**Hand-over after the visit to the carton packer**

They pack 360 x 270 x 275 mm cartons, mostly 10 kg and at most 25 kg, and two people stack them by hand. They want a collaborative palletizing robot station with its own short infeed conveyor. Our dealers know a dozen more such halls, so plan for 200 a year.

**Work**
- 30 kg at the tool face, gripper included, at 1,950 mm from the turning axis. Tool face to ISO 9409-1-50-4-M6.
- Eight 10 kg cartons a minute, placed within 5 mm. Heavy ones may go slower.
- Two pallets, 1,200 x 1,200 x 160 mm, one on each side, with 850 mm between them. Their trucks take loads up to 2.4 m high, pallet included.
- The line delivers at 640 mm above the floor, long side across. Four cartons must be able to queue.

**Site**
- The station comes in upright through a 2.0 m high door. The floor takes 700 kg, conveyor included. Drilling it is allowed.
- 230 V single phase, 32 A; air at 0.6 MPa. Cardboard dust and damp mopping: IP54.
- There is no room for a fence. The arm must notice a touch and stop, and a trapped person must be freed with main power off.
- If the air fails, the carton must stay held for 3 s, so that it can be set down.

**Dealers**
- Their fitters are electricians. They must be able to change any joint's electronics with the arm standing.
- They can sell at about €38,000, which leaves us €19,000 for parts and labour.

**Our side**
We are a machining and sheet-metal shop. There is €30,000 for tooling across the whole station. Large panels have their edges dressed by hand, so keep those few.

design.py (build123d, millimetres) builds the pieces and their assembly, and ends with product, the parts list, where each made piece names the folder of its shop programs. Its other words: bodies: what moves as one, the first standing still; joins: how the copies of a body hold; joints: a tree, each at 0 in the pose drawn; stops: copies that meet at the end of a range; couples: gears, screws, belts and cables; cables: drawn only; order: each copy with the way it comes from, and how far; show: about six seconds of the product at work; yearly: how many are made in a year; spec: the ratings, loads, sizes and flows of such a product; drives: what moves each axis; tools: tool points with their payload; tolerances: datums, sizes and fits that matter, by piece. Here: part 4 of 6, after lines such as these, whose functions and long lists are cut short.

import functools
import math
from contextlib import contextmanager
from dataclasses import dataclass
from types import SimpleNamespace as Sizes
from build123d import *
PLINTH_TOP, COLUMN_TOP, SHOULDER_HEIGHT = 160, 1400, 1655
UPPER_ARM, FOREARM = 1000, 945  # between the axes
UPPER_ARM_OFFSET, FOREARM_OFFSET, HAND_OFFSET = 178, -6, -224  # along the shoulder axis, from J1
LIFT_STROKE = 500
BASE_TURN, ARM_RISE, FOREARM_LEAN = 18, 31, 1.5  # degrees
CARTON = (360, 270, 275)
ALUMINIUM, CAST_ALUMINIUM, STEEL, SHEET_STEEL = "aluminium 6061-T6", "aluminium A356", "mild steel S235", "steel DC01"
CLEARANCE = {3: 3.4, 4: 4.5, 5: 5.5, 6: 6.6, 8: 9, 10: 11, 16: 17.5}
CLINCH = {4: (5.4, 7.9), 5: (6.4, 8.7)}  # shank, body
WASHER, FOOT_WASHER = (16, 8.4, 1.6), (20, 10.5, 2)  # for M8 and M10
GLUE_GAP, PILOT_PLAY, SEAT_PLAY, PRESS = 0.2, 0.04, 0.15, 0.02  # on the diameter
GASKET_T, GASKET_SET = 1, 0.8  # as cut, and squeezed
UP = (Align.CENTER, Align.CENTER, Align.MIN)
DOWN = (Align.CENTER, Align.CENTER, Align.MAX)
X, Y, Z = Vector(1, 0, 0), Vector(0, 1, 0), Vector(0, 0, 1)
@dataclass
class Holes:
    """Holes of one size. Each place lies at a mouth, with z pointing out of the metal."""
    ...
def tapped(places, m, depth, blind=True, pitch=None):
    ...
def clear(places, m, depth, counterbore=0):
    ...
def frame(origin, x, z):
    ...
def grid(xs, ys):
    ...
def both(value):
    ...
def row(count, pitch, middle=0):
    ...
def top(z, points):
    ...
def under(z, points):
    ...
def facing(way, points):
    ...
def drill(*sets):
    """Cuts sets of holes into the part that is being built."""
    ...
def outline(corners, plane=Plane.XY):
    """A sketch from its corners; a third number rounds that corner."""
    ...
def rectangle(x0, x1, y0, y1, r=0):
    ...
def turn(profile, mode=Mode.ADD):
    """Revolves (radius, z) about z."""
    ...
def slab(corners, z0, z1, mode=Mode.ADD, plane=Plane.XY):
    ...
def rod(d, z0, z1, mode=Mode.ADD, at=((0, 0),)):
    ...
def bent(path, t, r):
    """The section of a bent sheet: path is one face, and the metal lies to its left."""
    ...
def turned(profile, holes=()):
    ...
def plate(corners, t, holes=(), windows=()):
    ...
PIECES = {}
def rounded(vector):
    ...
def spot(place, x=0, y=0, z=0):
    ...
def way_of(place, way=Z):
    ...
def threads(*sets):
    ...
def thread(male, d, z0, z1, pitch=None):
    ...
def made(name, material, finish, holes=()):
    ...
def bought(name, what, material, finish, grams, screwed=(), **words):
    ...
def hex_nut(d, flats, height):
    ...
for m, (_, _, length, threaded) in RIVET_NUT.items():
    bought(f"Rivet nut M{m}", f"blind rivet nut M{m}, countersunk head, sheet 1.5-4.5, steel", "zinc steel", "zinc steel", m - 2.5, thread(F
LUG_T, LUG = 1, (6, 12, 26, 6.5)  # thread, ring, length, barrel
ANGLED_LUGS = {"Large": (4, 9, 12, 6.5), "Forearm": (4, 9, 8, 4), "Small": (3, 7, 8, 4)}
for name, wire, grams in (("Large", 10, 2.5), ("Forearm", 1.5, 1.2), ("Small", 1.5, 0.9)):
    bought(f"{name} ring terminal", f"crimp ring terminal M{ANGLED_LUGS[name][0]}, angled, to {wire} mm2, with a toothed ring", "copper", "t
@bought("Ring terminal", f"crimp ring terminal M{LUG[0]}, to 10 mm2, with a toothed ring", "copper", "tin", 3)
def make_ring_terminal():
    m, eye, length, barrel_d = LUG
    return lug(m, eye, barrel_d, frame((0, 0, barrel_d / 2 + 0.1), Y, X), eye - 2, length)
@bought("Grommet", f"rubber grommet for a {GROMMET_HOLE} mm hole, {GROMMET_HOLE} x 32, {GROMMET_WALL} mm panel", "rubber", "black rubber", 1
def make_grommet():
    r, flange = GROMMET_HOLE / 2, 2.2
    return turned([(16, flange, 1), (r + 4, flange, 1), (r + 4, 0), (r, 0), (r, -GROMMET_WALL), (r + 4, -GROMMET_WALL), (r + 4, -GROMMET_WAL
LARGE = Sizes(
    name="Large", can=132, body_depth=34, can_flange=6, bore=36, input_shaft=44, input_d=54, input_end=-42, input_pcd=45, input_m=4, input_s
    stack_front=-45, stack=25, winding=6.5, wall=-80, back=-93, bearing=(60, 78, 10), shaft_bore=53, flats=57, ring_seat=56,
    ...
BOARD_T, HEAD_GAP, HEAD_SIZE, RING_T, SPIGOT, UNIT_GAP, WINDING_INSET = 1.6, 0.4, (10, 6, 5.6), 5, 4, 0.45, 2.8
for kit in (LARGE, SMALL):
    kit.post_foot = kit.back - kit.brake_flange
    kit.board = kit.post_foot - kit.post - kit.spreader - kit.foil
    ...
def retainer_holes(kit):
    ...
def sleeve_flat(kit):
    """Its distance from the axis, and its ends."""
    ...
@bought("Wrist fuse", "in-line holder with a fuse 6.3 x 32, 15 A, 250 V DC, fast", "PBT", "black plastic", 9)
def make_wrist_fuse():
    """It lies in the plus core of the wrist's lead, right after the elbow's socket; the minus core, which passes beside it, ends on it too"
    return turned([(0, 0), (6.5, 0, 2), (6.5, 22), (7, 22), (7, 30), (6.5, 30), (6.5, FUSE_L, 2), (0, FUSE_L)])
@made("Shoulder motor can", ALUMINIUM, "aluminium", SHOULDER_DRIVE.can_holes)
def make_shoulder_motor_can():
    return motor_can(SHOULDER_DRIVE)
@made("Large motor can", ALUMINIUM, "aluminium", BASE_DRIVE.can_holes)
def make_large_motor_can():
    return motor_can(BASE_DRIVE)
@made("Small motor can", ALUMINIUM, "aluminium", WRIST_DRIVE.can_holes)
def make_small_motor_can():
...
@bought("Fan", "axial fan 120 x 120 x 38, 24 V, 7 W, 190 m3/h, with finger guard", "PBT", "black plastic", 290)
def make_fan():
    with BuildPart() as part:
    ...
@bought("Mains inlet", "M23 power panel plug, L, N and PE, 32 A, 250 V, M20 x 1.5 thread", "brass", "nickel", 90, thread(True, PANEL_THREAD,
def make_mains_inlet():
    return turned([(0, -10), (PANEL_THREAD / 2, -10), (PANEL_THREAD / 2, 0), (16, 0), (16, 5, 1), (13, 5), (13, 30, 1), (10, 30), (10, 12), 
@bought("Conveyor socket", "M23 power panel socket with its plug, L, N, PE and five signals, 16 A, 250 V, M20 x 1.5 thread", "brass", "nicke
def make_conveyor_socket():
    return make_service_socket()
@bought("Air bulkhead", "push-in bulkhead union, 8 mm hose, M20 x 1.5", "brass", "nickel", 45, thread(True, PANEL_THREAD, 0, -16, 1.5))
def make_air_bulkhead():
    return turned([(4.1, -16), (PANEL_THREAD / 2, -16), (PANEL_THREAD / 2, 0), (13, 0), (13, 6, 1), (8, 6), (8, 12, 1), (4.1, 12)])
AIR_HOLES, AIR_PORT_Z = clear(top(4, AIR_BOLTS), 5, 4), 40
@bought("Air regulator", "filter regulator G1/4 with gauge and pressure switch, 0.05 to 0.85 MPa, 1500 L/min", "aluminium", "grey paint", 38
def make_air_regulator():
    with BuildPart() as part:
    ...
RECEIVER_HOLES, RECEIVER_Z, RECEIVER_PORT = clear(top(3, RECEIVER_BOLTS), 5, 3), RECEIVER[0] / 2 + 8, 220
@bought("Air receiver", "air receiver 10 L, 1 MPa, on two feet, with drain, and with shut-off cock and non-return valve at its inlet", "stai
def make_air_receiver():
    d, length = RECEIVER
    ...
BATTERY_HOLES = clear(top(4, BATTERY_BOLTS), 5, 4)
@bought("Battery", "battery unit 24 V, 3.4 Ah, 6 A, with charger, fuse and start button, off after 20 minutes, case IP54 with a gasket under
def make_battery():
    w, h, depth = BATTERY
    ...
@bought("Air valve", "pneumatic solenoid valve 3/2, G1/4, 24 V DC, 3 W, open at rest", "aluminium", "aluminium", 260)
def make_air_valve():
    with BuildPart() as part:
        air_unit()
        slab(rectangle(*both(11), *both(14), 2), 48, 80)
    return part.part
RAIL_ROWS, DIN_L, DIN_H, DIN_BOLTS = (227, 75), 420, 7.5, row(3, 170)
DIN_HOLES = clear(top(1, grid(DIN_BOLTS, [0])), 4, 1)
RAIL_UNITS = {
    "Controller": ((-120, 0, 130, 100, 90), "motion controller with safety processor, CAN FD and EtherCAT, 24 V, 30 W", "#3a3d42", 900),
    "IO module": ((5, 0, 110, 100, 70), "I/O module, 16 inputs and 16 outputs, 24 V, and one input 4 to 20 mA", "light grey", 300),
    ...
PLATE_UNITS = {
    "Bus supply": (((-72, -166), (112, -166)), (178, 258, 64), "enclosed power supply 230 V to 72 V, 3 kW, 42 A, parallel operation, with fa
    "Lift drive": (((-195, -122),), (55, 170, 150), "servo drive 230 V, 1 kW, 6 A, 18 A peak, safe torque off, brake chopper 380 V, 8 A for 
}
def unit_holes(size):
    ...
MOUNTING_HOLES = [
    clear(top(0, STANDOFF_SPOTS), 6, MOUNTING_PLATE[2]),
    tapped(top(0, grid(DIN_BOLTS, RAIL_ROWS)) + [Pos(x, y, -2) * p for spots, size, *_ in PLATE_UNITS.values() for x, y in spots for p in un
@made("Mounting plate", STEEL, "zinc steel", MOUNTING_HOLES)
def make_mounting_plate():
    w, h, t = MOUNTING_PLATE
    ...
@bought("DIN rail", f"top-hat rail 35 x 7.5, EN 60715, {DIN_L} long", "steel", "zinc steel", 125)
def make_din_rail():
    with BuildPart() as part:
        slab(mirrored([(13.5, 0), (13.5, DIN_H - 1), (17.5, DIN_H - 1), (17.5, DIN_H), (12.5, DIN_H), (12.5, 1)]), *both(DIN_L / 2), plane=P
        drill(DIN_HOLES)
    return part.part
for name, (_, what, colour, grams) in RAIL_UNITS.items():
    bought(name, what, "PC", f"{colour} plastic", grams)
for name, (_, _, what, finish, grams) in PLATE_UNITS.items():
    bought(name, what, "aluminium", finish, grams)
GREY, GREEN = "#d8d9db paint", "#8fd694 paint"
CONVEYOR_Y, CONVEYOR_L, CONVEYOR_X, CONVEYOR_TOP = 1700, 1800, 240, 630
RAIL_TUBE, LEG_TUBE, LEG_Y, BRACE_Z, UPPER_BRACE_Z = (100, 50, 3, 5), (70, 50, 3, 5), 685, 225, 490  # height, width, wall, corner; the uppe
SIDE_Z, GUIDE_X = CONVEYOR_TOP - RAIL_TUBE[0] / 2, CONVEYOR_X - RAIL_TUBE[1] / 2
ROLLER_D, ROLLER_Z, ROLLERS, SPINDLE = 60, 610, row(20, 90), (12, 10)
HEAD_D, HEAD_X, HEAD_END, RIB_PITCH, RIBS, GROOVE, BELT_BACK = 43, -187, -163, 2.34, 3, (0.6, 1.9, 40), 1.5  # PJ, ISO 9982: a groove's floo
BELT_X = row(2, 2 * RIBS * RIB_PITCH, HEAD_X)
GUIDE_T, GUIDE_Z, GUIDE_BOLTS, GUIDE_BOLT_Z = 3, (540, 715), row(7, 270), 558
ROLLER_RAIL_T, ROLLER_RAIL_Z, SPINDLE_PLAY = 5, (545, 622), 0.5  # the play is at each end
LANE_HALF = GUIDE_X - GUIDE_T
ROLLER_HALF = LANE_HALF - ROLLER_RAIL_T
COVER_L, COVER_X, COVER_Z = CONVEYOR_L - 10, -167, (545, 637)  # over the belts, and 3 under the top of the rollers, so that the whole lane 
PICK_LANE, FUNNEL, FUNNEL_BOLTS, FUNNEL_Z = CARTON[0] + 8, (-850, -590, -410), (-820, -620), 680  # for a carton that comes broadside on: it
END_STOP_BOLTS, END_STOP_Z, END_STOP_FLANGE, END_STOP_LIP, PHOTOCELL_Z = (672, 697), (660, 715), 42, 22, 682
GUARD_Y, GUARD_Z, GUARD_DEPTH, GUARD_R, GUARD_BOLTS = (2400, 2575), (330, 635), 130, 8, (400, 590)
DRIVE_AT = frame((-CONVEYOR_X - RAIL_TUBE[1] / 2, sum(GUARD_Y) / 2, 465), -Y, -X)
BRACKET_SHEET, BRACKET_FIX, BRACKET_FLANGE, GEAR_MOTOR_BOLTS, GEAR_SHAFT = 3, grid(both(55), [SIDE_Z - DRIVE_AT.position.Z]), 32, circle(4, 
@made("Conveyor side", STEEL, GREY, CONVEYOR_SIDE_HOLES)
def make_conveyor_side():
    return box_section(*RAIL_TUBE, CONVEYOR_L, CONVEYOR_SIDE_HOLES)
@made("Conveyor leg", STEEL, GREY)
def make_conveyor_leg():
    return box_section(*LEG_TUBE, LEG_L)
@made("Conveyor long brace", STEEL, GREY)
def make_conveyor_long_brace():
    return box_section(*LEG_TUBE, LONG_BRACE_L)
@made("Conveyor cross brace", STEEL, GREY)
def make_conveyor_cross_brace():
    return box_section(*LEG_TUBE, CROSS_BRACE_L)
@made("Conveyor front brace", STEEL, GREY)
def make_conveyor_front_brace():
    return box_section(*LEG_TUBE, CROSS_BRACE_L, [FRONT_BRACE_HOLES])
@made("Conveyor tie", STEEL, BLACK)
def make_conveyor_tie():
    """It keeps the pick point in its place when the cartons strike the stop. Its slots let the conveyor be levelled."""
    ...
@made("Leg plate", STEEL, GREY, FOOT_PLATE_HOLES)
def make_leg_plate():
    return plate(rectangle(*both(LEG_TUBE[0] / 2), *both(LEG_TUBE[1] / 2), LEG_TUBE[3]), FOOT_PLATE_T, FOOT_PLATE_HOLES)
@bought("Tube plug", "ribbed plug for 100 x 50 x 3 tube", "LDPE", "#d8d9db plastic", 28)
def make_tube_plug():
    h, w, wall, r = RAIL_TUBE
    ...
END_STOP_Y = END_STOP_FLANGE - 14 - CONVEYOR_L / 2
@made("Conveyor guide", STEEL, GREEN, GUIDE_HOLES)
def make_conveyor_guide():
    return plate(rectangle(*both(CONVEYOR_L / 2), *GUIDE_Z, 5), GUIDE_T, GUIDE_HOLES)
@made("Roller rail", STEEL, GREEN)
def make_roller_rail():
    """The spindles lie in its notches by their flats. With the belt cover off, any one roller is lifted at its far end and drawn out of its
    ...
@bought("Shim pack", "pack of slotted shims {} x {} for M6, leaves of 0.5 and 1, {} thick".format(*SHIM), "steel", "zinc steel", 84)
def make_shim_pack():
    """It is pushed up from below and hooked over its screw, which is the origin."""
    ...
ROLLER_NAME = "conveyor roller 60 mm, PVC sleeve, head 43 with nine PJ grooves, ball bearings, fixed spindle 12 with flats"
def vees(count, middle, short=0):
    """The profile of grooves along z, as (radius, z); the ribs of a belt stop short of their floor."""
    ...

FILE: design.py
@bought("Roller", ROLLER_NAME, "steel tube and PVC", "#8fd694 plastic", 1000)
def make_roller():
    bore, end = (SPINDLE[0] + 0.1) / 2, ROLLER_HALF - 4
    return turned([(bore, -end), (HEAD_D / 2, -end, 0.5), *vees(3 * RIBS, HEAD_X), (HEAD_D / 2, HEAD_END), (ROLLER_D / 2, HEAD_END, 0.5), (ROLLER_D / 2, end, 0.5), (bore, end)])


@bought("Roller spindle", ROLLER_NAME, "steel", "zinc steel", 390)
def make_roller_spindle():
    with BuildPart() as part:
        rod(SPINDLE[0], *both(LANE_HALF - SPINDLE_PLAY))
        slab(rectangle(*both(SPINDLE[1] / 2), *both(SPINDLE[0])), *both(GUIDE_X), Mode.INTERSECT)
        rod(SPINDLE[0], *both(ROLLER_HALF - SPINDLE_PLAY))
        for side in both(1):
            rod(SPINDLE[0] + 4, side * (ROLLER_HALF - 3.9), side * (ROLLER_HALF - SPINDLE_PLAY))
    return part.part


def ribbed_belt(centres):
    ribs = vees(RIBS, 0, 0.3)
    section = [*ribs, (HEAD_D / 2 + BELT_BACK, ribs[-1][1]), (HEAD_D / 2 + BELT_BACK, ribs[0][1])]
    with BuildPart() as part:
        revolve(outline(section, Plane.XZ), Axis.Z, -180)
        for side in both(1):
            slab([(side * r, z) for r, z in section], -centres / 2, 0, plane=Plane.XZ)
        mirror(about=Plane.XZ.offset(-centres / 2))
    return part.part


# Four cartons of 25 kg and the idle rollers ask 55 N of the first belt.
LAST_ROLLER = Vector(0, CONVEYOR_Y + ROLLERS[-1], ROLLER_Z)
DRIVE_RUN = LAST_ROLLER - Vector(0, DRIVE_AT.position.Y, DRIVE_AT.position.Z)
for name, length in (("Roller belt", 314), ("Drive belt", 456)):
    bought(name, f"elastic ribbed belt {RIBS} PJ {length}, endless, 120 N", "rubber", "black rubber", length // 45)


def make_roller_belt():
    return ribbed_belt(ROLLERS[1] - ROLLERS[0])


def make_drive_belt():
    return ribbed_belt(DRIVE_RUN.length)


@made("Belt cover", SHEET_STEEL, GREEN)
def make_belt_cover():
    """Its notches drop over the spindles, and under the loosened screws of the roller rail."""
    outer, roof = COVER_Z
    with BuildPart() as part:
        slab(bent([(COVER_X + SHEET, roof), (-ROLLER_HALF, roof), (-ROLLER_HALF, outer)], SHEET, BEND_R), *both(COVER_L / 2), plane=Plane.XZ)
        for ys, z, wide in ((ROLLERS, ROLLER_Z, SPINDLE[0] + 6), (GUIDE_BOLTS, GUIDE_BOLT_Z, CLEARANCE[6])):
            with BuildSketch(Plane.YZ.offset(-ROLLER_HALF)), Locations(*grid(ys, [z - ROLLER_D])):
                SlotCenterToCenter(2 * ROLLER_D, wide, 90)
            extrude(amount=SHEET, mode=Mode.SUBTRACT)
    return part.part


TRAY_END, TRAY_FLOOR, TRAY_TOP, HEAD_NOTCH = 737, 572, COVER_Z[1] - SHEET - 1, HEAD_D + 4
TRAY_BOLTS = [y for y in GUIDE_BOLTS if y < TRAY_END]


@made("Belt tray", SHEET_STEEL, GREEN)
def make_belt_tray():
    """It closes the belts in from below and between the rollers, as far as the pulley guard"""
    back = 2 * SHEET - ROLLER_HALF
    with BuildPart() as part:
        slab(bent([(back, COVER_Z[0]), (back, TRAY_FLOOR), (COVER_X, TRAY_FLOOR), (COVER_X, TRAY_TOP)], SHEET, BEND_R), -TRAY_END, COVER_L / 2, plane=Plane.XZ)
        with BuildSketch(Plane.YZ.offset(COVER_X - SHEET)), Locations(*grid(ROLLERS, [ROLLER_Z + ROLLER_D / 2])):
            SlotCenterToCenter(ROLLER_D, HEAD_NOTCH, 90)
        extrude(amount=SHEET, mode=Mode.SUBTRACT)
        drill(clear(facing(X, [(back, y, GUIDE_BOLT_Z) for y in TRAY_BOLTS]), 6, SHEET))
    return part.part


FUNNEL_W, FUNNEL_DROP = LANE_HALF - PICK_LANE / 2, 20
FUNNEL_HOLES = clear(facing(X, [(GUIDE_T, y, 0) for y in FUNNEL_BOLTS]), 5, GUIDE_T)


@made("Pick guide", STEEL, GREEN)
def make_pick_guide():
    """Two of these, one turned over, steer each carton at 9 degrees to the middle of the stop, with 4 of play a side for one that bulges. They are changed with the carton's size."""
    start, throat, tip = FUNNEL
    corner = 2 * GUIDE_T
    with BuildPart() as part:
        slab(bent([(0, 12), (0, -FUNNEL_DROP), (FUNNEL_W, -FUNNEL_DROP)], GUIDE_T, GUIDE_T), -throat, -start, plane=Plane.XZ)
        slab([(corner + 1, throat), (FUNNEL_W, throat), (1, tip), (0, tip), (0, throat + 4), (corner + 1, throat + 4)], -FUNNEL_DROP, GUIDE_T - FUNNEL_DROP)
        drill(FUNNEL_HOLES)
    return part.part


@bought("Cable clip", "self-adhesive cable clip for a bundle 24 x 10", "PA6", "#d8d9db plastic", 2)
def make_cable_clip():
    with BuildPart() as part:
        slab(rectangle(*both(20), *both(10), 3), 0, 1)
        slab(rectangle(*both(13.5), *both(5)), 0, 12.5)
        slab(rectangle(*both(12), *both(5)), 1, 11, Mode.SUBTRACT)
    return part.part


END_STOP_HOLES = [
    clear([p for s in both(1) for p in facing(X * -s, [(s * (LANE_HALF - GUIDE_T), END_STOP_Y, z) for z in END_STOP_BOLTS])], 5, GUIDE_T),
    Holes([frame((0, GUIDE_T - CONVEYOR_L / 2, PHOTOCELL_Z), X, Y)], SENSOR_M + 1, GUIDE_T)]
WELD_NUT_H = 10


@bought("Weld nut", "hexagon weld nut M12 x 1", "steel", GREEN, 15, thread(False, SENSOR_M, 0, WELD_NUT_H, SENSOR_PITCH))
def make_weld_nut():
    return hex_nut(SENSOR_M, 19, WELD_NUT_H)


@made("End stop", STEEL, GREEN)
def make_end_stop():
    """The lip stiffens it against the cartons."""
    front, (low, high) = -CONVEYOR_L / 2, END_STOP_Z
    with BuildPart() as part:
        section = bent([(-LANE_HALF, front + END_STOP_FLANGE), (-LANE_HALF, front), (LANE_HALF, front), (LANE_HALF, front + END_STOP_FLANGE)], GUIDE_T, GUIDE_T)
        slab(section, low, high - 2 * GUIDE_T - 1)
        slab(bent([(front + GUIDE_T, low), (front + GUIDE_T, high), (front - END_STOP_LIP, high)], GUIDE_T, GUIDE_T), *both(LANE_HALF - 4 * GUIDE_T), plane=Plane.YZ)
        drill(*END_STOP_HOLES)
    return part.part


# Bracket, motor and guard: z = 0 lies on the conveyor's side, and the motor's shaft is the z axis.
GUARD_HALF, GUARD_V = (GUARD_Y[1] - GUARD_Y[0]) / 2, [z - DRIVE_AT.position.Z for z in GUARD_Z]

def guard_bolts(half):
    return [p for s in both(1) for p in facing(X * s, [(s * half, z - DRIVE_AT.position.Z, 21) for z in GUARD_BOLTS])]


BRACKET_WIDE, BRACKET_EARTH = GUARD_HALF - SHEET, (60, 90)
PULLEY_GUARD_U, PULLEY_GUARD_V, PULLEY_GUARD_BOLTS = (-86, 48), (-80, -48), grid((-55, 20), [-66])  # its sides; the edge of its tab, and its floor
DRIVE_BRACKET_HOLES = [
    clear(top(BRACKET_SHEET, BRACKET_FIX), 6, BRACKET_SHEET), clear(under(0, GEAR_MOTOR_BOLTS), 6, BRACKET_SHEET), Holes(top(BRACKET_SHEET, [(0, 0)]), 40.3, BRACKET_SHEET),
    Holes(guard_bolts(BRACKET_WIDE) + under(0, PULLEY_GUARD_BOLTS), CLINCH[5][0], BRACKET_SHEET), Holes(under(0, [BRACKET_EARTH]), 6, BRACKET_SHEET)]


@made("Drive bracket", STEEL, GREY, DRIVE_BRACKET_HOLES)
def make_drive_bracket():
    with BuildPart() as part:
        section = bent([(-BRACKET_WIDE, BRACKET_FLANGE), (-BRACKET_WIDE, 0), (BRACKET_WIDE, 0), (BRACKET_WIDE, BRACKET_FLANGE)], BRACKET_SHEET, BRACKET_SHEET)
        slab(section, 5 - GUARD_V[1], -GUARD_V[0], plane=Plane.XZ)
        drill(*DRIVE_BRACKET_HOLES)
    return part.part


PULLEY_GUARD_HOLES = clear(under(-SHEET, PULLEY_GUARD_BOLTS), 5, SHEET)


@made("Pulley guard", SHEET_STEEL, GREY)
def make_pulley_guard():
    """It closes pulley and belt in, up to the rollers"""
    (u0, u1), (tab, floor), corner = PULLEY_GUARD_U, PULLEY_GUARD_V, BEND_R + SHEET
    deep, high, step = DRIVE_AT.position.X - COVER_X, ROLLER_Z - ROLLER_D / 2 - DRIVE_AT.position.Z, CONVEYOR_TOP - RAIL_TUBE[0] - 2 - DRIVE_AT.position.Z
    with BuildPart() as part:
        slab(bent([(tab, -SHEET), (floor, -SHEET), (floor, deep), (high, deep)], SHEET, BEND_R), u0 + corner + 1, u1 - corner - 1, plane=Plane.YZ)
        slab(bent([(u0, -SHEET), (u0, deep), (u1, deep), (u1, -SHEET)], SHEET, BEND_R), -high, -floor - corner - 1, plane=Plane.XZ)
        middle = DRIVE_AT.position.Y - CONVEYOR_Y - sum(ROLLERS[-2:]) / 2
        slab(rectangle(*row(2, ROLLERS[1] - ROLLERS[0] - HEAD_NOTCH, middle), 0, TRAY_TOP - DRIVE_AT.position.Z), deep, deep + SHEET)  # a tooth between the last rollers
        slab(rectangle(step, 2 * high, 1, -RAIL_TUBE[1] - GUIDE_T - ROLLER_RAIL_T - SHEET - 2, 2), u0, u1, Mode.SUBTRACT, Plane.YZ)  # room for the conveyor's side
        drill(PULLEY_GUARD_HOLES)
    return part.part


SPEED_BOX, SPEED_BOX_AT = (75, 132, 110), frame((-GUARD_HALF, 90, 82), Z, -X)
SPEED_BOX_BOLTS, GUARD_EARTH_AT = grid([0], both(45)), SPEED_BOX_AT * Pos(10, -100)
GUARD_HOLES = [
    clear(guard_bolts(GUARD_HALF), 5, SHEET), clear([p * Rot(180, 0, 0) for p in on(SPEED_BOX_AT, SPEED_BOX_BOLTS, -SHEET)], 5, SHEET), pierce([SPEED_BOX_AT], 16), pierce([GUARD_EARTH_AT], 6)]


@made("Drive guard", SHEET_STEEL, GREY)
def make_drive_guard():
    """Open below, where the motor draws its air."""
    corner = GUARD_R + SHEET
    with BuildPart() as part:
        slab(bent([(GUARD_HALF, 0), (GUARD_HALF, GUARD_DEPTH), (-GUARD_HALF, GUARD_DEPTH), (-GUARD_HALF, 0)], SHEET, GUARD_R), corner + 1 - GUARD_V[1], -GUARD_V[0], plane=Plane.XZ)
        slab(bent([(GUARD_V[1], 0), (GUARD_V[1], GUARD_DEPTH), (GUARD_V[1] - 2 * corner, GUARD_DEPTH)], SHEET, GUARD_R), *both(GUARD_HALF - corner - 1), plane=Plane.YZ)
        drill(*GUARD_HOLES)
    return part.part


SPEED_BOX_THREADS = tapped(under(0, SPEED_BOX_BOLTS), 5, 12)


@bought("Speed controller", "speed controller for a brushless motor, 230 V, 120 W, in a case", "ABS", "black plastic", 700, threads(SPEED_BOX_THREADS))
def make_speed_controller():
    return plate(rectangle(*both(SPEED_BOX[0] / 2), *both(SPEED_BOX[1] / 2), 4), SPEED_BOX[2], [SPEED_BOX_THREADS])


GEAR_MOTOR, GEAR_MOTOR_L = "brushless gear motor, 90 frame, 120 W, 20 to 1, 6.9 N m, 150 rpm", 108
GEAR_MOTOR_THREADS = tapped(under(0, GEAR_MOTOR_BOLTS), 6, 12)


@bought("Gear motor", GEAR_MOTOR, "aluminium and steel", "grey paint", 2700, threads(GEAR_MOTOR_THREADS))
def make_gear_motor():
    with BuildPart() as part:
        slab(rectangle(*both(45), *both(45), 5), 0, 60)
        turn([(0, -BRACKET_SHEET), (20, -BRACKET_SHEET, 0.5), (20, 0), (43, 0), (43, GEAR_MOTOR_L, 3), (0, GEAR_MOTOR_L)])
        rod(GEAR_SHAFT[0] + 0.2, -BRACKET_SHEET, 40, Mode.SUBTRACT)
        drill(GEAR_MOTOR_THREADS)
    return part.part


@bought("Gear motor shaft", GEAR_MOTOR, "steel", "bright steel", 105)
def make_gear_motor_shaft():
    d, length = GEAR_SHAFT
    with BuildPart() as part:
        turn([(0, -length), (d / 2, -length, 0.5), (d / 2, 39.9), (0, 39.9)])
        slab(rectangle(d / 2 - 1, d, *both(d)), -length, -8, Mode.SUBTRACT)
    return part.part


# z = 0 is the floor of the bore, on the end of the motor's shaft.
PULLEY_GROOVE, PULLEY_BORE_L, PULLEY_HUB_D = DRIVE_AT.position.X + GEAR_SHAFT[1] - BRACKET_SHEET - BELT_X[0], 30, 29
DRIVE_PULLEY_PROFILE = [
    (0, PULLEY_GROOVE - 8), (HEAD_D / 2, PULLEY_GROOVE - 8, 1), (HEAD_D / 2, PULLEY_GROOVE + 8, 1), (PULLEY_HUB_D / 2, PULLEY_GROOVE + 8), (PULLEY_HUB_D / 2, PULLEY_BORE_L, 1),
    (GEAR_SHAFT[0] / 2, PULLEY_BORE_L, 0.5), (GEAR_SHAFT[0] / 2, 0), (0, 0)]
DRIVE_PULLEY_HOLES = [tapped([frame((PULLEY_HUB_D / 2, 0, 14), Y, X)], 6, (PULLEY_HUB_D - GEAR_SHAFT[0]) / 2 + 1, False)]


@made("Drive pulley", ALUMINIUM, "aluminium", DRIVE_PULLEY_HOLES)
def make_drive_pulley():
    with BuildPart() as part:
        turn(DRIVE_PULLEY_PROFILE)
        grooves = vees(RIBS, PULLEY_GROOVE)
        turn([*grooves, (HEAD_D, grooves[-1][1]), (HEAD_D, grooves[0][1])], Mode.SUBTRACT)
        drill(*DRIVE_PULLEY_HOLES)
    return part.part


# ================================================================ what it works on
PALLET, PALLET_X, CARTON_GAP = (1200, 160), (-990, 1064), 2
STACK_SHIFTS = (28, 28), (0, 28)


@bought("Pallet", "plastic pallet 1200 x 1200 x 160, three runners", "HDPE", "#1e1e1f plastic", 19000, prop=True)
def make_pallet():
    side, h = PALLET
    with BuildPart() as part:
        slab(rectangle(*both(side / 2), *both(side / 2), 6), 0, h)
        for middle in both(304):
            slab(rectangle(*row(2, 245, middle), 42, 117), *both(side), Mode.SUBTRACT, Plane.XZ)
        for middle in both(247):
            slab(rectangle(*row(2, 310, middle), 0, 117), *both(side), Mode.SUBTRACT, Plane.YZ)
    return part.part


@bought("Carton", "carton 360 x 270 x 275, filled", "corrugated card", "#cfa678 paint", 10000, prop=True)
def make_carton():
    w, d, h = CARTON
    with BuildPart() as part:
        Box(w - CARTON_GAP, d - CARTON_GAP, h, align=UP)
        chamfer(part.edges(), 3)
        with Locations((0, 0, h)):  # the flaps meet on top
            Box(w, 2, 2, align=DOWN, mode=Mode.SUBTRACT)
    return part.part

# ================================================================ where the pieces go, in the order of assembly
PLACES, BODIES, JOINS, ORDER, JOINTS, COUPLES, DRIVES = {}, {"frame": []}, [], [], [], [], []
OPEN_GROUPS = [ORDER]


def put(name, places, body="frame"):
    """Lists copies of a piece, and returns their names."""
    names = []
    for place in places if isinstance(places, list) else [places]:
        PLACES.setdefault(name, []).append(place)
        names.append(f"{name}-{len(PLACES[name])}")
    BODIES.setdefault(body, []).extend(names)
    return names


def step(names, way=None, travel=0, **words):
    OPEN_GROUPS[-1].append({"put": names, **({"from": rounded(way), "travel": travel} if way else {}), **words})
    return names


def fit(name, places, body, way=None, travel=0, **words):
    return step(put(name, places, body), way, travel, **words)


@contextmanager
def group(name, way=None, travel=0, **words):
    """What is built aside, and then put in as one."""
    OPEN_GROUPS.append([])
    yield
    ORDER.append({"group": name, "steps": OPEN_GROUPS.pop()})
    step([f"@{name}"], way, travel, **words)


def join(names, others, kind):
    JOINS.extend([a, b, kind] for a, b in zip(names, others if len(others) > 1 else others * len(names)))


def each_way(name, places, body, travel, sense=1):
    """Puts copies in along their own z, one step for each direction."""
    ways = {}
    for copy, place in zip(names := put(name, places, body), places):
        ways.setdefault(tuple(rounded(way_of(place) * sense)), []).append(copy)
    for way, copies in ways.items():
        step(copies, Vector(way), travel)
    return names

def standard(name, what):
    PIECES[name] = {"bought": what}
    return name


def screw(m, length):
    return standard(f"Screw M{m}x{length}", f"ISO4762 M{m}x{length}")


def screws(holes, place, length, body, way_in=None):
    m = holes.screw
    name = standard(f"Countersunk screw M{m}x{length}", f"ISO10642 M{m}x{length}") if holes.countersink else screw(m, length)
    seats = [place * seat for seat in holes.seats]
    if not way_in:
        return each_way(name, seats, body, length + 2)
    for seat in seats:
        fit(name, seat, body, path=[rounded(move) for move in way_in(seat.position)])


def dowels(size, places, into, body):
    """Each is pressed in by half of its length."""
    name = standard("Dowel {}x{}".format(*size), "ISO2338 {}x{}".format(*size))
    join(each_way(name, [place * Pos(0, 0, -size[1] / 2) for place in places], body, size[1]), into, "press")


def diamond_pin(size, place, into, body):
    """It only clocks: x of its place lies on the line to the pilot that centres the two pieces."""
    (d, length), name = size, "Diamond pin {}x{}".format(*size)
    bought(name, f"diamond locating pin {d} x {length}, hardened and ground, round shank {d + PRESS:g} js6 for a press fit, relieved head", "bearing steel", "ground steel", round(0.005 * d * d * length, 1))
    join(each_way(name, [place * Pos(0, 0, -length / 2)], body, length), into, "press")


def clinch_nuts(m, mouths, into, body="frame", sheet=SHEET):
    name = standard(f"Clinch nut M{m}", f"CLINCH M{m}")
    join(each_way(name, [mouth * Pos(0, 0, -sheet) * FLIP for mouth in mouths], body, 5), into, "press")


def rivet_nuts(holes, place, into):
    join(each_way(f"Rivet nut M{holes.screw}", [place * mouth for mouth in holes.places], "frame", 20), into, "crimp")


def earth_stud(mouth, into, body="frame"):
    join(each_way(standard("Earth stud", "STUD M6x16"), [mouth * FLIP], body, 18, -1), into, "press")


def earth_point(face, angles, body="frame", stud=True, m=6, length=8, name="Ring terminal"):
    """Ring terminals on bare metal, under a nut or a screw. Returns their places."""
    lugs = [face * Location((0, 0, k * LUG_T), (0, 0, angle)) for k, angle in enumerate(angles)]
    for place in lugs:
        each_way(name, [place], body, 18)
    each_way(standard("Nut M6", "ISO4032 M6") if stud else screw(m, length), [face * Pos(0, 0, len(lugs) * LUG_T)], body, 16)
    return lugs


def set_screw(m, length, place, body):
    each_way(standard(f"Set screw M{m}x{length}", f"ISO4026 M{m}x{length}"), [place], body, length + 2)


def o_ring(bore, cord, place, body, **words):
    return fit(standard(f"O-ring {bore:g}x{cord:g}", f"ORING {bore:g}x{cord:g}"), place, body, **words)


def through_panel(name, places, nut="Panel nut", body="frame"):
    each_way(name, places, body, 25)
    each_way(nut, [place * BEHIND_SHEET for place in places], body, 25)


def sensors(name, places, wall, travel, sense=1):
    """Each is screwed into a wall that ends so far behind its face, and locked by a nut."""
    each_way(name, places, "frame", travel, sense)
    each_way("Sensor nut", [place * Pos(0, 0, wall) for place in places], "frame", PHOTOCELL_L)


def hinge(name, carrier, body, at, axis, **words):
    JOINTS.append({"name": name, "type": "hinge", "on": carrier, "moves": body, "at": rounded(at), "axis": rounded(axis), **words})


FLIP, HOME = Rot(180, 0, 0), Location()
BEHIND_SHEET = Pos(0, 0, -SHEET) * FLIP

# ---------------------------------------------------------------- plinth: MIG welded, then coated
MIDDLE = (FRONT + PLINTH_REAR) / 2
side_beams = [frame((s * (PLINTH_W - BEAM[1]) / 2, MIDDLE, BEAM_Z), Z * s, Y) for s in both(1)]
deck = fit("Plinth deck", Pos(0, 0, PLINTH_TOP - DECK_T), "frame")
beams = fit("Plinth side beam", side_beams, "frame", -Z, 20)
join(beams, deck, "weld")
for cross_beam in fit("Plinth cross beam", [frame((-INNER_X, y, BEAM_Z), Z, X) for y in CROSS_BEAMS], "frame", -Z, 160):
    join(beams + deck, [cross_beam], "weld")
END_BEAMS, end_beams = [frame((0, y + s * BEAM[1] / 2, BEAM_Z), Z, X * s) for y, s in ((FRONT, 1), (PLINTH_REAR, -1))], []
for place in END_BEAMS:
    end_beams += fit("Plinth end beam", place, "frame", way_of(place, Y), 60)
    join(beams + deck, end_beams[-1:], "weld")
for foot_plate, (x, y) in zip(fit("Foot plate", top(FOOT_PLATE_Z, FEET), "frame", -Z, 70), FEET):
    join([beams[x > 0], end_beams[y > 0]], [foot_plate], "weld")
for place, end_beam in zip(END_BEAMS, end_beams):
    rivet_nuts(END_BEAM_HOLES[0], place, [end_beam])
fit("Levelling foot", top(0, FEET), "frame", -Z, 120)
for y, way in ((FRONT, -Y), (PLINTH_REAR, Y)):
    for s in both(1):
        block = frame((s * ANCHOR_X, y, ANCHOR[1] / 2), -X * s, way) * Pos(0, -ANCHOR[1] / 2)
        fit("Anchor block", block, "frame", way, 10)
        screws(ANCHOR_HOLES[0], block, 35, "frame")
PALLET_SENSORS = [frame((s * PLINTH_W / 2, PALLET_Y, BEAM_Z), Y, -X * s) for s in both(1)]
sensors("Photocell", PALLET_SENSORS, BEAM[1], 70, -1)
fit("Cable entry", Pos(*BED_CABLE_HOLE, PLINTH_TOP), "frame", in_place="opened")  # it is folded into its hole
RESISTOR_PLACES = top(PLINTH_TOP, RESISTORS.values())
for name, place in zip(RESISTORS, RESISTOR_PLACES):
    fit(name, place, "frame", Z, 10)
    screws(RESISTOR_HOLES, place, 10, "frame")
(deck_lug,) = earth_point(Pos(*DECK_EARTH, PLINTH_TOP), [-90], stud=False)
for name, (x, y, length) in HATCHES.items():
    fit(name, Pos(x, y, PLINTH_TOP), "frame", Z, 10)
    screws(hatch_holes(length), Pos(x, y, PLINTH_TOP), 8, "frame")

# ---------------------------------------------------------------- lift
BED, SUPPORT_AT, NUT_AT = Pos(0, 0, PLINTH_TOP), Pos(0, 0, SHOULDER_Z), Pos(0, 0, COLUMN_FOOT)
MOVING_CHAIN_END, FIXED_CHAIN_END = frame((CHAIN_ENDS[0][0], -COLUMN / 2, CHAIN_ENDS[0][1]), X, -Y), frame((CHAIN_ENDS[1][0], MOUNT_Y[0], CHAIN_ENDS[1][1]), -X, Y)
CHAIN_AT = FIXED_CHAIN_END * CHAIN_END_PIN * Rot(0, 180, 0)
LIMIT_SENSORS = [frame((TONGUE_X, MOUNT_Y[0] + 3, z), X, -Y) for z in SENSOR_Z]
SERVO_AT = frame((0, MOTOR_Y, PLINTH_TOP), -Y, Z)
SCREW_BRAKE_AT = frame((0, 0, SCREW_BRAKE_Z), -Y, Z)


def key(d, y, z, outward, body):
    fit(KEY_NAMES[d], frame(Vector(0, y, z - KEY_L / 2) + outward * d / 2, outward, Z), body, outward, 8)


with group("lift", Z, 110):
    bed = fit("Lift bed", BED, "frame")
    step(put("Screw support", SUPPORT_AT) + put("Support inner ring", SUPPORT_AT, "lift screw"), Z, 45)
    screws(SUPPORT_HOLES, SUPPORT_AT, 30, "frame")
    lower_buffers = fit("Buffer", top(BED_TOP, BUFFERS), "frame", Z, 15)
    with group("column", Z, 160):
        column = fit("Column", Pos(0, 0, TUBE_FOOT), "column")
        column_foot, column_head = fit("Column foot", NUT_AT, "column", -Z, 10), fit("Column head", Pos(0, 0, COLUMN_TOP - END_PLATE_T), "column", Z, 10)
        join(column_foot + column_head, column, "weld")
        dowels(BASE_DOWEL, top(COLUMN_TOP, BASE_DOWELS), column_head, "column")
        ball_screw = step(put("Ball screw", SUPPORT_AT * Rot(0, 0, -90), "lift screw") + put("Ball nut", NUT_AT, "column"), -Z, 640)
        screws(BALL_NUT_HOLES, NUT_AT, 30, "column")
        fit("Chain end", MOVING_CHAIN_END, "column", -Y, 10)
        screws(CHAIN_END_HOLES, MOVING_CHAIN_END, 12, "column")
        fit("Grommet", Pos(0, 0, TUBE_FOOT) * COLUMN_HOLES[2].places[0], "column", in_place="opened")  # folded in
        (column_lug,) = earth_point(frame((COLUMN_EARTH[0], -COLUMN / 2, COLUMN_EARTH[1]), X, -Y), [0], "column", stud=False)
    fit("Screw lock nut", Pos(0, 0, SHOULDER_Z - SUPPORT_STACK - 11), "lift screw", -Z, 80)
    for name, sizes, s in (("Left", LEFT_MOUNT, 1), ("Right", RIGHT_MOUNT, -1)):
        mount = frame((-s * (MOUNT_X + MOUNT_T), 0, BED_TOP), Y * s, X * s)
        rail = mount * frame((0, RAIL_Z - BED_TOP, MOUNT_T - SEAT_DEPTH), Y, Z)
        blocks = [rail * Pos(z - RAIL_Z, 0) for z in BLOCK_Z]
        with group(f"{name.lower()} guide", -X * s, 40):
            fit(f"{name} rail mount", mount, "frame")
            step(put("Rail", rail), X * s, 10)
            screws(RAIL_HOLES, rail, 30, "frame")
            for block in blocks[::-1]:
                fit("Rail block", block, "column", -Z, 320)
        for block in blocks:
            screws(BLOCK_FLANGE_HOLES, block, 20, "column")
    screws(BED_HOLES[1], BED, 30, "frame")
    dowels(MOUNT_DOWEL, [BED * p * FLIP for p in BED_HOLES[6].places], bed, "frame")  # reamed through bed and mount together, from below, once the lift runs free
    brackets = frame((0, MOUNT_Y[0], BED_TOP), X, -Y), frame((0, MOUNT_Y[1], BED_TOP), -X, Y)
    with group("front bracket", -Y, 70):
        fit("Lift bracket", brackets[0], "frame")
        fit("Stop block", Pos(TONGUE_X, MOUNT_Y[0], STOP_Z), "frame", Y, 10)
        screws(BRACKET_HOLES[1], brackets[0], 20, "frame")
        upper_buffer = fit("Buffer", Pos(TONGUE_X, MOUNT_Y[0], STOP_Z) * STOP_HOLES[0].places[0], "frame", -Z, 15)
        fit("Chain end", FIXED_CHAIN_END, "frame", Y, 10)
        screws(CHAIN_END_HOLES, FIXED_CHAIN_END, 12, "frame")
        sensors("Limit sensor", LIMIT_SENSORS, 3 + BRACKET_T, 12)
    fit("Lift bracket", brackets[1], "frame", Y, 10)
    for bracket in brackets:
        screws(BRACKET_HOLES[0], bracket, 20, "frame")
    fit("Drag chain", CHAIN_AT, "frame", in_place="threaded")  # through a window of the bracket
    with group("lift motor", -Z, 200):
        fit("Motor plate", Pos(0, MOTOR_Y, PLINTH_TOP - MOTOR_PLATE_T), "frame")
        lift_servo = step(put("Lift servo", SERVO_AT) + put("Lift servo shaft", SERVO_AT * Rot(0, 0, 180 / SMALL_PULLEY), "lift motor"), Z, 40)
        screws(SERVO_HOLES, SERVO_AT, 20, "frame")
    fit(standard("Washer M8", "ISO7089 M8"), top(BED_TOP, MOTOR_SCREWS), "frame", Z, 5)
    each_way(screw(8, 30), top(BED_TOP + WASHER[2], MOTOR_SCREWS), "frame", 32)
    pulleys = []
    for name, body, bore, key_z, place in (
        ("Screw pulley", "lift screw", DRIVE_END[0], SCREW_KEY_Z, frame((0, 0, SCREW_PULLEY_Z), -Y, Z)),
        ("Motor pulley", "lift motor", SERVO_SHAFT[0], SERVO_KEY_Z, frame((0, MOTOR_Y, BELT_Z + BELT_ON_PULLEY), -Y, -Z) * Rot(0, 0, -180 / SMALL_PULLEY)),
    ):
        key(bore, place.position.Y, key_z, way_of(place, X), body)
        pulleys += fit(name, place, body, -Z, 65)
        set_screw(5, 6, place * pulley_screw(bore).places[0], body)
    fit("Brake post", under(PLINTH_TOP, BRAKE_POSTS), "frame", -Z, 16)
    fit("Brake plate", Pos(0, 0, SCREW_BRAKE_Z), "frame", -Z, 25)
    key(DRIVE_END[0], 0, BRAKE_KEY_Z, -Y, "lift screw")
    step(put("Screw brake", SCREW_BRAKE_AT) + put("Screw brake disc", SCREW_BRAKE_AT, "lift screw"), -Z, 22)
    screws(SCREW_BRAKE_HOLES, SCREW_BRAKE_AT, 40, "frame")
    screws(BRAKE_PLATE_HOLES[1], Pos(0, 0, SCREW_BRAKE_Z), 20, "frame")
    lift_belt = fit("Timing belt", frame((0, 0, BELT_Z), -Y, Z), "frame", in_place="wound")  # endless: slipped on over the brake before the motor is drawn back
screws(BED_HOLES[0], BED, 30, "frame")
JOINTS.append({"name": "lift", "type": "slide", "on": "frame", "moves": "column", "at": [0, 0, BLOCK_Z[0]], "axis": [0, 0, 1], "range": [-OVERRUN, LIFT_STROKE + OVERRUN]})
hinge("lift screw", "frame", "lift screw", SUPPORT_AT.position, Z)
hinge("lift motor", "frame", "lift motor", SERVO_AT.position, Z)
COUPLES.append({"follows": "lift screw", "drive": "lift", "ratio": -360 / SCREW_LEAD, "between": ball_screw, "unit": True})
COUPLES.append({"follows": "lift motor", "drive": "lift screw", "between": pulleys[::-1], "belt": lift_belt[0]})
LIFT_GAIN = LARGE_PULLEY / SMALL_PULLEY * math.tau / (SCREW_LEAD / 1000) * 0.85  # newtons for a newton metre
DRIVES.append({"joint": "lift", "by": lift_servo, "rated": round(3.18 * LIFT_GAIN, -2), "peak": round(9.5 * LIFT_GAIN, -2), "speed": 210, "brake": True})

# ---------------------------------------------------------------- cabinet: its nuts and studs are pressed into the loose panels; then it is TIG welded, ground and coated
join(fit("Foot seal", BED, "frame", Z, COLUMN_TOP), deck, "glue")
fit(standard("Washer M10", "ISO7089 M10"), top(PLINTH_TOP, CABINET_BOLTS + REAR_BOLTS), "frame", Z, 5)
with group("cabinet", Z, COLUMN_TOP):
    left = fit("Cabinet left side", HOME, "frame")
    clinch_nuts(5, [p for z in HINGE_Z for p in on(hinge_leaf(z, False), HINGE_BOLTS)], left)
    jambs = [frame((-INSIDE, y, sum(OPENING_Z) / 2), X, Z * s) for y, s in zip(OPENING_Y, (1, -1))]
    sills = [frame((-INSIDE, sum(OPENING_Y) / 2, z), X, -Y * s) for z, s in zip(OPENING_Z, (1, -1))]
    door_frame = fit("Door sill", sills, "frame", X, 10) + fit("Door jamb", jambs, "frame", X, 30)
    join(door_frame, left, "weld")
    with group("back panel", X, 30):
        back = fit("Cabinet back", HOME, "frame")
        clinch_nuts(5, on(REAR_AT, REAR_COVER_BOLTS), back)
    hood = fit("Cabinet hood", HOME, "frame", X, 10)
    with group("front panel", -Y, 35):
        front = fit("Cabinet front", HOME, "frame")
        clinch_nuts(4, on(FAN_AT, GRILLE_BOLTS), front)
    with group("right panel", X, 50):
        right = fit("Cabinet right side", HOME, "frame")
        clinch_nuts(4, on(OUTLET_AT, GRILLE_BOLTS), right)
        clinch_nuts(5, WALL_MOUTHS, right)
        join(each_way(standard("Standoff", f"STANDOFF M6x{STANDOFF[1]}"), [p * FLIP for p in STANDOFFS], "frame", 16, -1), right, "press")
        earth_stud(EARTH_STUD_AT, right)
    for side in (left, right):
        join(back + hood + front, side, "weld")
    join(back + front, hood, "weld")
    join(fit("Column wiper", Pos(0, 0, DECK_TOP - SHEET - SEAL_T), "frame", -Z, 10), back, "glue")
    inlet_lug, cabinet_lug = earth_point(EARTH_STUD_AT * BEHIND_SHEET, (90, -90))
    outward = way_of(CONSOLE_FACE)
    console_at = CONSOLE_FACE * Pos(0, 0, GASKET_SET)
    fit("Console gasket", CONSOLE_FACE, "frame", outward, 5)
    with group("console", outward, 20):
        console = fit("Console plate", console_at, "frame")
        studs = [p * FLIP for p in on(console_at, CONSOLE_STUDS, CONSOLE[2])]
        join(each_way(standard("Stud M4x15", "STUD M4x15"), studs, "frame", 17, -1), console, "press")
    by_the_door = [rounded(-outward * 60), [4, 0, 0], [0, 0, -450], [-450, 0, 0]]
    with group("screen", path=by_the_door):
        fit("Touch screen", CONSOLE_FACE, "frame")
        fit("Screen gasket", CONSOLE_FACE * Pos(0, 0, SCREEN_FLANGE), "frame", outward, 10)
    fit(standard("Nut M4", "ISO4032 M4"), [CONSOLE_FACE * seat for seat in SCREEN_HOLES.seats], "frame", path=by_the_door)
    for name, contacts, points in (("Stop button", "Stop contacts", [STOP_BUTTON]), ("Push button", "Button contacts", BUTTONS)):
        each_way(name, on(console_at, points, CONSOLE[2]), "frame", 16)
        each_way(contacts, [p * BEHIND_SHEET for p in on(CONSOLE_FACE, points)], "frame", 12)
    for place in top(HOOD_TOP, BEACONS):
        step(put("Beacon base", place) + put("Beacon dome", place * Pos(0, 0, BEACON_BASE)), Z, 12)
        each_way("Panel nut", [place * BEHIND_SHEET], "frame", 10)
    isolator = fit("Isolator body", ISOLATOR_AT, "frame", Y, 10)
    fit("Isolator plate", ISOLATOR_AT, "frame", -Y, 10)
    screws(ISOLATOR_HOLES, ISOLATOR_AT, 12, "frame")
    hinge("isolator", "frame", "isolator", ISOLATOR_AT.position, Y, range=[-90, 0], holds_by=fit("Isolator knob", ISOLATOR_AT, "isolator", -Y, 30) + isolator)
    with group("filter fan", -Y, 60):
        fit("Filter grille", FAN_AT, "frame")
        fit("Fan", FAN_AT * Pos(0, 0, -GRILLE_SPIGOT), "frame", Y, 10)
        screws(FAN_HOLES, FAN_AT * Pos(0, 0, -GRILLE_SPIGOT), 50, "frame")
    fit("Filter grille", OUTLET_AT, "frame", X, 20)
    for place in (FAN_AT, OUTLET_AT):
        screws(GRILLE_HOLES, place, 8, "frame")
    for name, place in (("Mains inlet", MAINS_AT), ("Conveyor socket", CONVEYOR_SOCKET_AT), ("Air bulkhead", AIR_BULKHEAD_AT)):
        through_panel(name, [place])
    for name, place in (("Air regulator", REGULATOR_AT), ("Air valve", VALVE_AT)):
        fit(name, place, "frame", X, 10)
        screws(AIR_HOLES, place, 8, "frame")
    fit("Air receiver", RECEIVER_AT, "frame", X, 10)
    screws(RECEIVER_HOLES, RECEIVER_AT, 8, "frame")
    fit("Battery", BATTERY_AT, "frame", X, 10)
    screws(BATTERY_HOLES, BATTERY_AT, 8, "frame")
for s in both(1):
    screws(foot_holes(s), HOME, 12, "frame", lambda seat: (Z * 150, Y * (-500 - seat.Y), -X * 450))
screws(REAR_HOLES, HOME, 12, "frame")
fit("Rear gasket", REAR_AT, "frame", Y, 5)
fit("Rear cover", REAR_AT * Pos(0, 0, GASKET_SET), "frame", Y, 5)
screws(REAR_COVER_HOLES, REAR_AT * Pos(0, 0, GASKET_SET), 8, "frame")
with group("controls", -X, 400):
    fit("Mounting plate", PLATE_AT, "frame")
    rails = fit("DIN rail", on(PLATE_AT, grid([0], RAIL_ROWS)), "frame", -X, 10)
    for y in RAIL_ROWS:
        screws(DIN_HOLES, PLATE_AT * Pos(0, y), 6, "frame")
    for name, (spots, size, *_) in PLATE_UNITS.items():
        for place in on(PLATE_AT, spots):
            fit(name, place, "frame", -X, 10)
            screws(unit_holes(size), place, 6, "frame")
    for name, ((x, rail, *_), *_) in RAIL_UNITS.items():
        join(fit(name, PLATE_AT * Pos(x, RAIL_ROWS[rail]), "frame", -X, 10), [rails[rail]], "snap")
screws(MOUNTING_HOLES[0], PLATE_AT, 12, "frame")
join(fit("Door seal", frame((DOOR_DEPTH - HALF, 0, 0), Y, X), "frame", -X, 25) * 4, door_frame, "glue")
LOCK_NAMES = ("lower lock", "upper lock")
with group("door", turn={"at": [LOCK_GRIP - HALF, OPENING_Y[0] + LAND, 0], "axis": [0, 0, 1], "angle": 3}, path=[[0, 20, 0], [-40, 0, 0]]):
    door = fit("Door", DOOR_FACE, "door")
    clinch_nuts(5, [p for z in HINGE_Z for p in on(hinge_leaf(z, True), HINGE_BOLTS)], door, "door")
    earth_stud(DOOR_EARTH_AT, door, "door")
    (door_lug,) = earth_point(DOOR_EARTH_AT * BEHIND_SHEET, [90], "door")
    for name, lock in zip(LOCK_NAMES, LOCKS):
        barrel_copy, plug = step(put("Lock barrel", lock, "door") + put("Lock plug", lock, name), -X, 26)
        each_way("Lock nut", [lock * BEHIND_SHEET], "door", 26)
        hinge(name, "door", name, lock.position, X, range=[0, 90], holds_by=[plug, barrel_copy])
        cam = lock * Pos(0, 0, -LOCK_GRIP - CAM_T)
        fit("Lock cam", cam, name, X, 8)
        each_way(screw(5, 10), [cam * FLIP], name, 12)
for z in HINGE_Z:
    step(put("Hinge frame leaf", hinge_leaf(z, False)) + put("Hinge door leaf", hinge_leaf(z, True), "door"), -X, 10)
    for on_door, body in enumerate(("frame", "door")):
        screws(HINGE_HOLES, hinge_leaf(z, on_door), 10, body)
hinge("door", "frame", "door", Vector(-HALF - HINGE_PIN_Z, HINGE_Y, HINGE_Z[0]), -Z, range=[0, 170], after={"lift": LIFT_STROKE, **dict.fromkeys(LOCK_NAMES, 90)}, holds_by="hand")

# ---------------------------------------------------------------- arm
AXIS, REACH = Vector(*polar(1, BASE_TURN - 90)), Vector(*polar(1, BASE_TURN + 180))  # of the shoulder; away from the column
RISE = REACH * math.cos(math.radians(ARM_RISE)) + Z * math.sin(math.radians(ARM_RISE))
FALL = REACH * math.sin(math.radians(FOREARM_LEAN)) - Z * math.cos(math.radians(FOREARM_LEAN))
SHOULDER_POINT = Z * SHOULDER_HEIGHT
ELBOW_POINT = SHOULDER_POINT + RISE * UPPER_ARM
WRIST_POINT = ELBOW_POINT + FALL * FOREARM
HAND_POINT = WRIST_POINT + AXIS * HAND_OFFSET
for h, centre, toward, mouth in (
    (SHOULDER, SHOULDER_POINT, -Z, AXIS), (ROOT, SHOULDER_POINT + AXIS * UPPER_ARM_OFFSET, RISE, -AXIS), (ARM_HEAD, ELBOW_POINT + AXIS * UPPER_ARM_OFFSET, -RISE, -AXIS),
    (ELBOW, ELBOW_POINT + AXIS * FOREARM_OFFSET, FALL, AXIS), (WRIST, WRIST_POINT + AXIS * FOREARM_OFFSET, -FALL, -AXIS), (HAND, HAND_POINT, AXIS, -Z),
):
    h.place = frame(centre + mouth * h.at, toward, mouth)
# The base turns 180 degrees to either side of the conveyor, and so sweeps each pallet whole; the shoulder 180 to either side of upright.
# No joint has a stop: the controller keeps the arm off column and cabinet. The elbow's range ends just before the wrist meets the shoulder.
RANGES = {"base": row(2, 360, -90 - BASE_TURN), "shoulder": row(2, 360, ARM_RISE - 90), "elbow": row(2, 2 * 165, FOREARM_LEAN - ARM_RISE - 90)}
LANES = {"air": (-6, 0), "plus": (5, 3), "minus": (1, 9), "bus": (3, -7), "earth": (8, -2.5)}  # in a large sleeve
WRIST_HOSE_Z, SEATS, EARTH_ENDS = -133, {}, {}
# Each earth terminal lies under a screw of its own on the bare retainer: first the outer one, then the one toward the sleeve.
EARTH_TERMINALS = {"base": ("Large", "Large"), "shoulder": ("Large", "Large"), "elbow": ("Forearm", "Large"), "wrist": ("Small", "Small"), "tool": ("Small",)}

def drive(name, j, seat, clocked, fixed, output, on_output, speed):
    """Builds a cartridge, screws it into its housing, and returns the place of its output. on_output: the rest of the arm stands still against the output."""
    kit, spinning, up = j.kit, f"{name} rotor", way_of(seat)
    out = frame(seat.position, clocked, up)
    wall, board, spider = (seat * Pos(0, 0, z) for z in (kit.wall, kit.board, kit.retainer))
    with group(f"{name} drive", up, round(12 - kit.sleeve_end)):
        _, flange, input_shaft = step(put(f"{j.gear} reducer case", seat, fixed) + put(f"{j.gear} reducer output", out, output) + put(f"{j.gear} reducer input", seat, spinning))
        diamond_pin(j.dowel, out * j.output_holes[1].places[0], [flange], output)
        shaft = fit(f"{j.name} rotor shaft", seat, spinning, -up, 10)
        screws(j.shaft_holes[0], seat, kit.input_screw, spinning)
        magnets = fit(f"{j.name} rotor", seat, spinning, -up, 85)
        join(magnets, shaft, "glue")
        inner, outer = step(put(f"{kit.name} bearing inner ring", wall, spinning) + put(f"{kit.name} bearing outer ring", wall, fixed), -up, 50)
        with group(f"{name} can", -up, 130):
            can = fit(f"{j.name} motor can", seat, fixed)
            coils = fit(f"{j.name} stator", seat, fixed, up, 80)
        JOINS.extend([[inner, *shaft, "press"], [outer, *can, "glue"], [*coils, *can, "glue"]])  # retaining compound
        step(put(f"{j.name} brake", seat, fixed) + put(f"{j.name} brake disc", seat, spinning), -up, 40)
        fit(f"{kit.name} board post", [p * FLIP for p in on(seat, kit.posts, kit.post_foot)], fixed, -up, 35)
        join(fit(f"{kit.name} motor encoder ring", seat * Pos(0, 0, kit.ring_end), spinning, -up, 10), shaft, "glue")
        tube_copy = fit(f"{kit.name} cable sleeve", seat, output, -up, 190)
        join(tube_copy, [flange], "glue")
        if kit.spreader:
            fit("Heat spreader", board * Pos(0, 0, kit.foil), fixed, -up, 35)
            fit("Thermal foil", board, fixed, -up, 35)
        with group(f"{name} board", -up, 40):
            board_copy = fit(f"{kit.name} drive board", board * FLIP, fixed)
            heads = fit("Read head", board * Pos(*kit.heads[0]), fixed, up, 8) + fit("Read head", board * Pos(*kit.heads[1], -BOARD_T) * FLIP, fixed, -up, 8)
            for use, x, y in kit.sockets:
                heads += fit(f"{kit.name} {use} connector", board * Pos(x, y, -BOARD_T) * FLIP, fixed, -up, 8)
            join(heads, board_copy, "solder")
        fit(f"{kit.name} retainer post", [p * FLIP for p in on(board, kit.posts, -BOARD_T)], fixed, -up, 14)
        fit(f"{kit.name} output encoder ring", seat * Pos(0, 0, kit.output_ring_z - RING_T), output, -up, 25)
        set_screw(3, 8, seat * frame((0, -sleeve_flat(kit)[0] - 8, kit.output_ring_z - RING_T / 2), X, -Y), output)
        with group(f"{name} retainer", -up, 10):
            hub = fit(f"{kit.name} cable retainer", spider * FLIP, fixed)
            inner, outer = step(put(f"{kit.name} sleeve bearing inner ring", spider, output) + put(f"{kit.name} sleeve bearing outer ring", spider, fixed), up, 8)
        join([outer, inner], hub + tube_copy, "glue")  # retaining compound of medium strength, so that the retainer can be drawn off
        seats, EARTH_ENDS[name] = [spider * FLIP * p for p in retainer_holes(kit).seats], []
        for kind, angle in zip(EARTH_TERMINALS[name], (-90, 0)):
            _, reach, height, _ = ANGLED_LUGS[kind]
            (place,) = earth_point(seats.pop(0), [angle], fixed, False, kit.post_m, 12, f"{kind} ring terminal")
            EARTH_ENDS[name].append(spot(place, reach, 0, height))
        each_way(screw(kit.post_m, 12), seats, fixed, 14)
    screws(j.flange_holes, seat, j.screw, fixed)  # the can's flange is bedded in sealant on both faces
    if name in SEALS:
        seal_at, rim = (Pos(0, 0, BASE_TOP), arm_base) if name == "base" else (seat * Pos(0, 0, -kit.can_flange), can)
        join(fit(f"{name.title()} seal", seal_at, fixed, up, 45), rim, "press")
    if kit is LARGE:  # the hose parts behind each board
        fit("Hose union", seat * Pos(*LANES["air"], kit.sleeve_end - 4), fixed, -up, UNION_L + 4)
    hinge(name, *((output, fixed) if on_output else (fixed, output)), seat.position, up, range=RANGES.get(name, both(180)))
    hinge(spinning, fixed, spinning, seat.position, up)
    COUPLES.append({"follows": spinning, "drive": name, "ratio": j.ratio if on_output else -j.ratio, "between": [input_shaft, flange], "unit": True})
    DRIVES.append({"joint": name, "by": coils + magnets, "rated": round(j.torque * j.ratio * j.efficiency), "peak": j.peak, "speed": speed, "brake": True})
    SEATS[name] = seat
    return out


def housed_drive(name, h, clocked, fixed, output, speed, on_output=False):
    return drive(name, h.drive, h.place * Pos(0, 0, h.drive.kit.can_flange), clocked, fixed, output, on_output, speed)


def close(h, body):
    place = h.place * h.cap_face
    with group(f"{h.name.lower()} cap", way_of(place), 20):
        fit(f"{h.name} cap", place, body)
        o_ring(2 * h.groove, CORD, place * Pos(0, 0, -3.7), body, in_place="opened")
    screws(h.cap_holes[0], place, h.cap_screw, body)


def link(name, first, second, body):
    """A tube with a housing bonded and screwed to each end."""
    along = way_of(first.place, X)
    tube_copy = fit(name, frame(spot(first.place, first.reach - first.socket[1], 0, -first.at), AXIS, along), body)
    for h, way in ((first, -along), (second, along)):
        join(fit(f"{h.name} housing", h.place, body, way, h.socket[1] + 5), tube_copy, "glue")
        screws(h.branch_holes, h.place, h.fix[2], body)


def mount_on_output(name, sizes, j, out, h, body):
    """An adapter on a reducer's output."""
    place, up = out * Pos(0, 0, j.out_z - SPIGOT), way_of(out)
    fit(name, place, body, up, 15)
    screws(sizes.holes[0], place, j.out_screw, body)
    fit(f"{h.name} housing", h.place, body, up, h.socket[1] + 5)
    screws(h.branch_holes, h.place, h.fix[2], body)


BASE_AT = Pos(0, 0, COLUMN_TOP)
BOX_AT = frame((0, -COLUMN / 2 - GASKET_SET, COLUMN_TOP + BOX_Z), X, -Y)
arm_base = fit("Arm base", BASE_AT, "column", Z, 15)
screws(BASE_HOLES[0], BASE_AT, 40, "column")
fit("Box gasket", BOX_AT * Pos(0, 0, -GASKET_SET), "column", -Y, 5)
fit("Connector box", BOX_AT, "column", -Y, 10)
screws(BOX_HOLES[0], BOX_AT, 20, "column")
each_way("Service socket", [BOX_AT * p for p in BOX_HOLES[1].places], "column", 10)
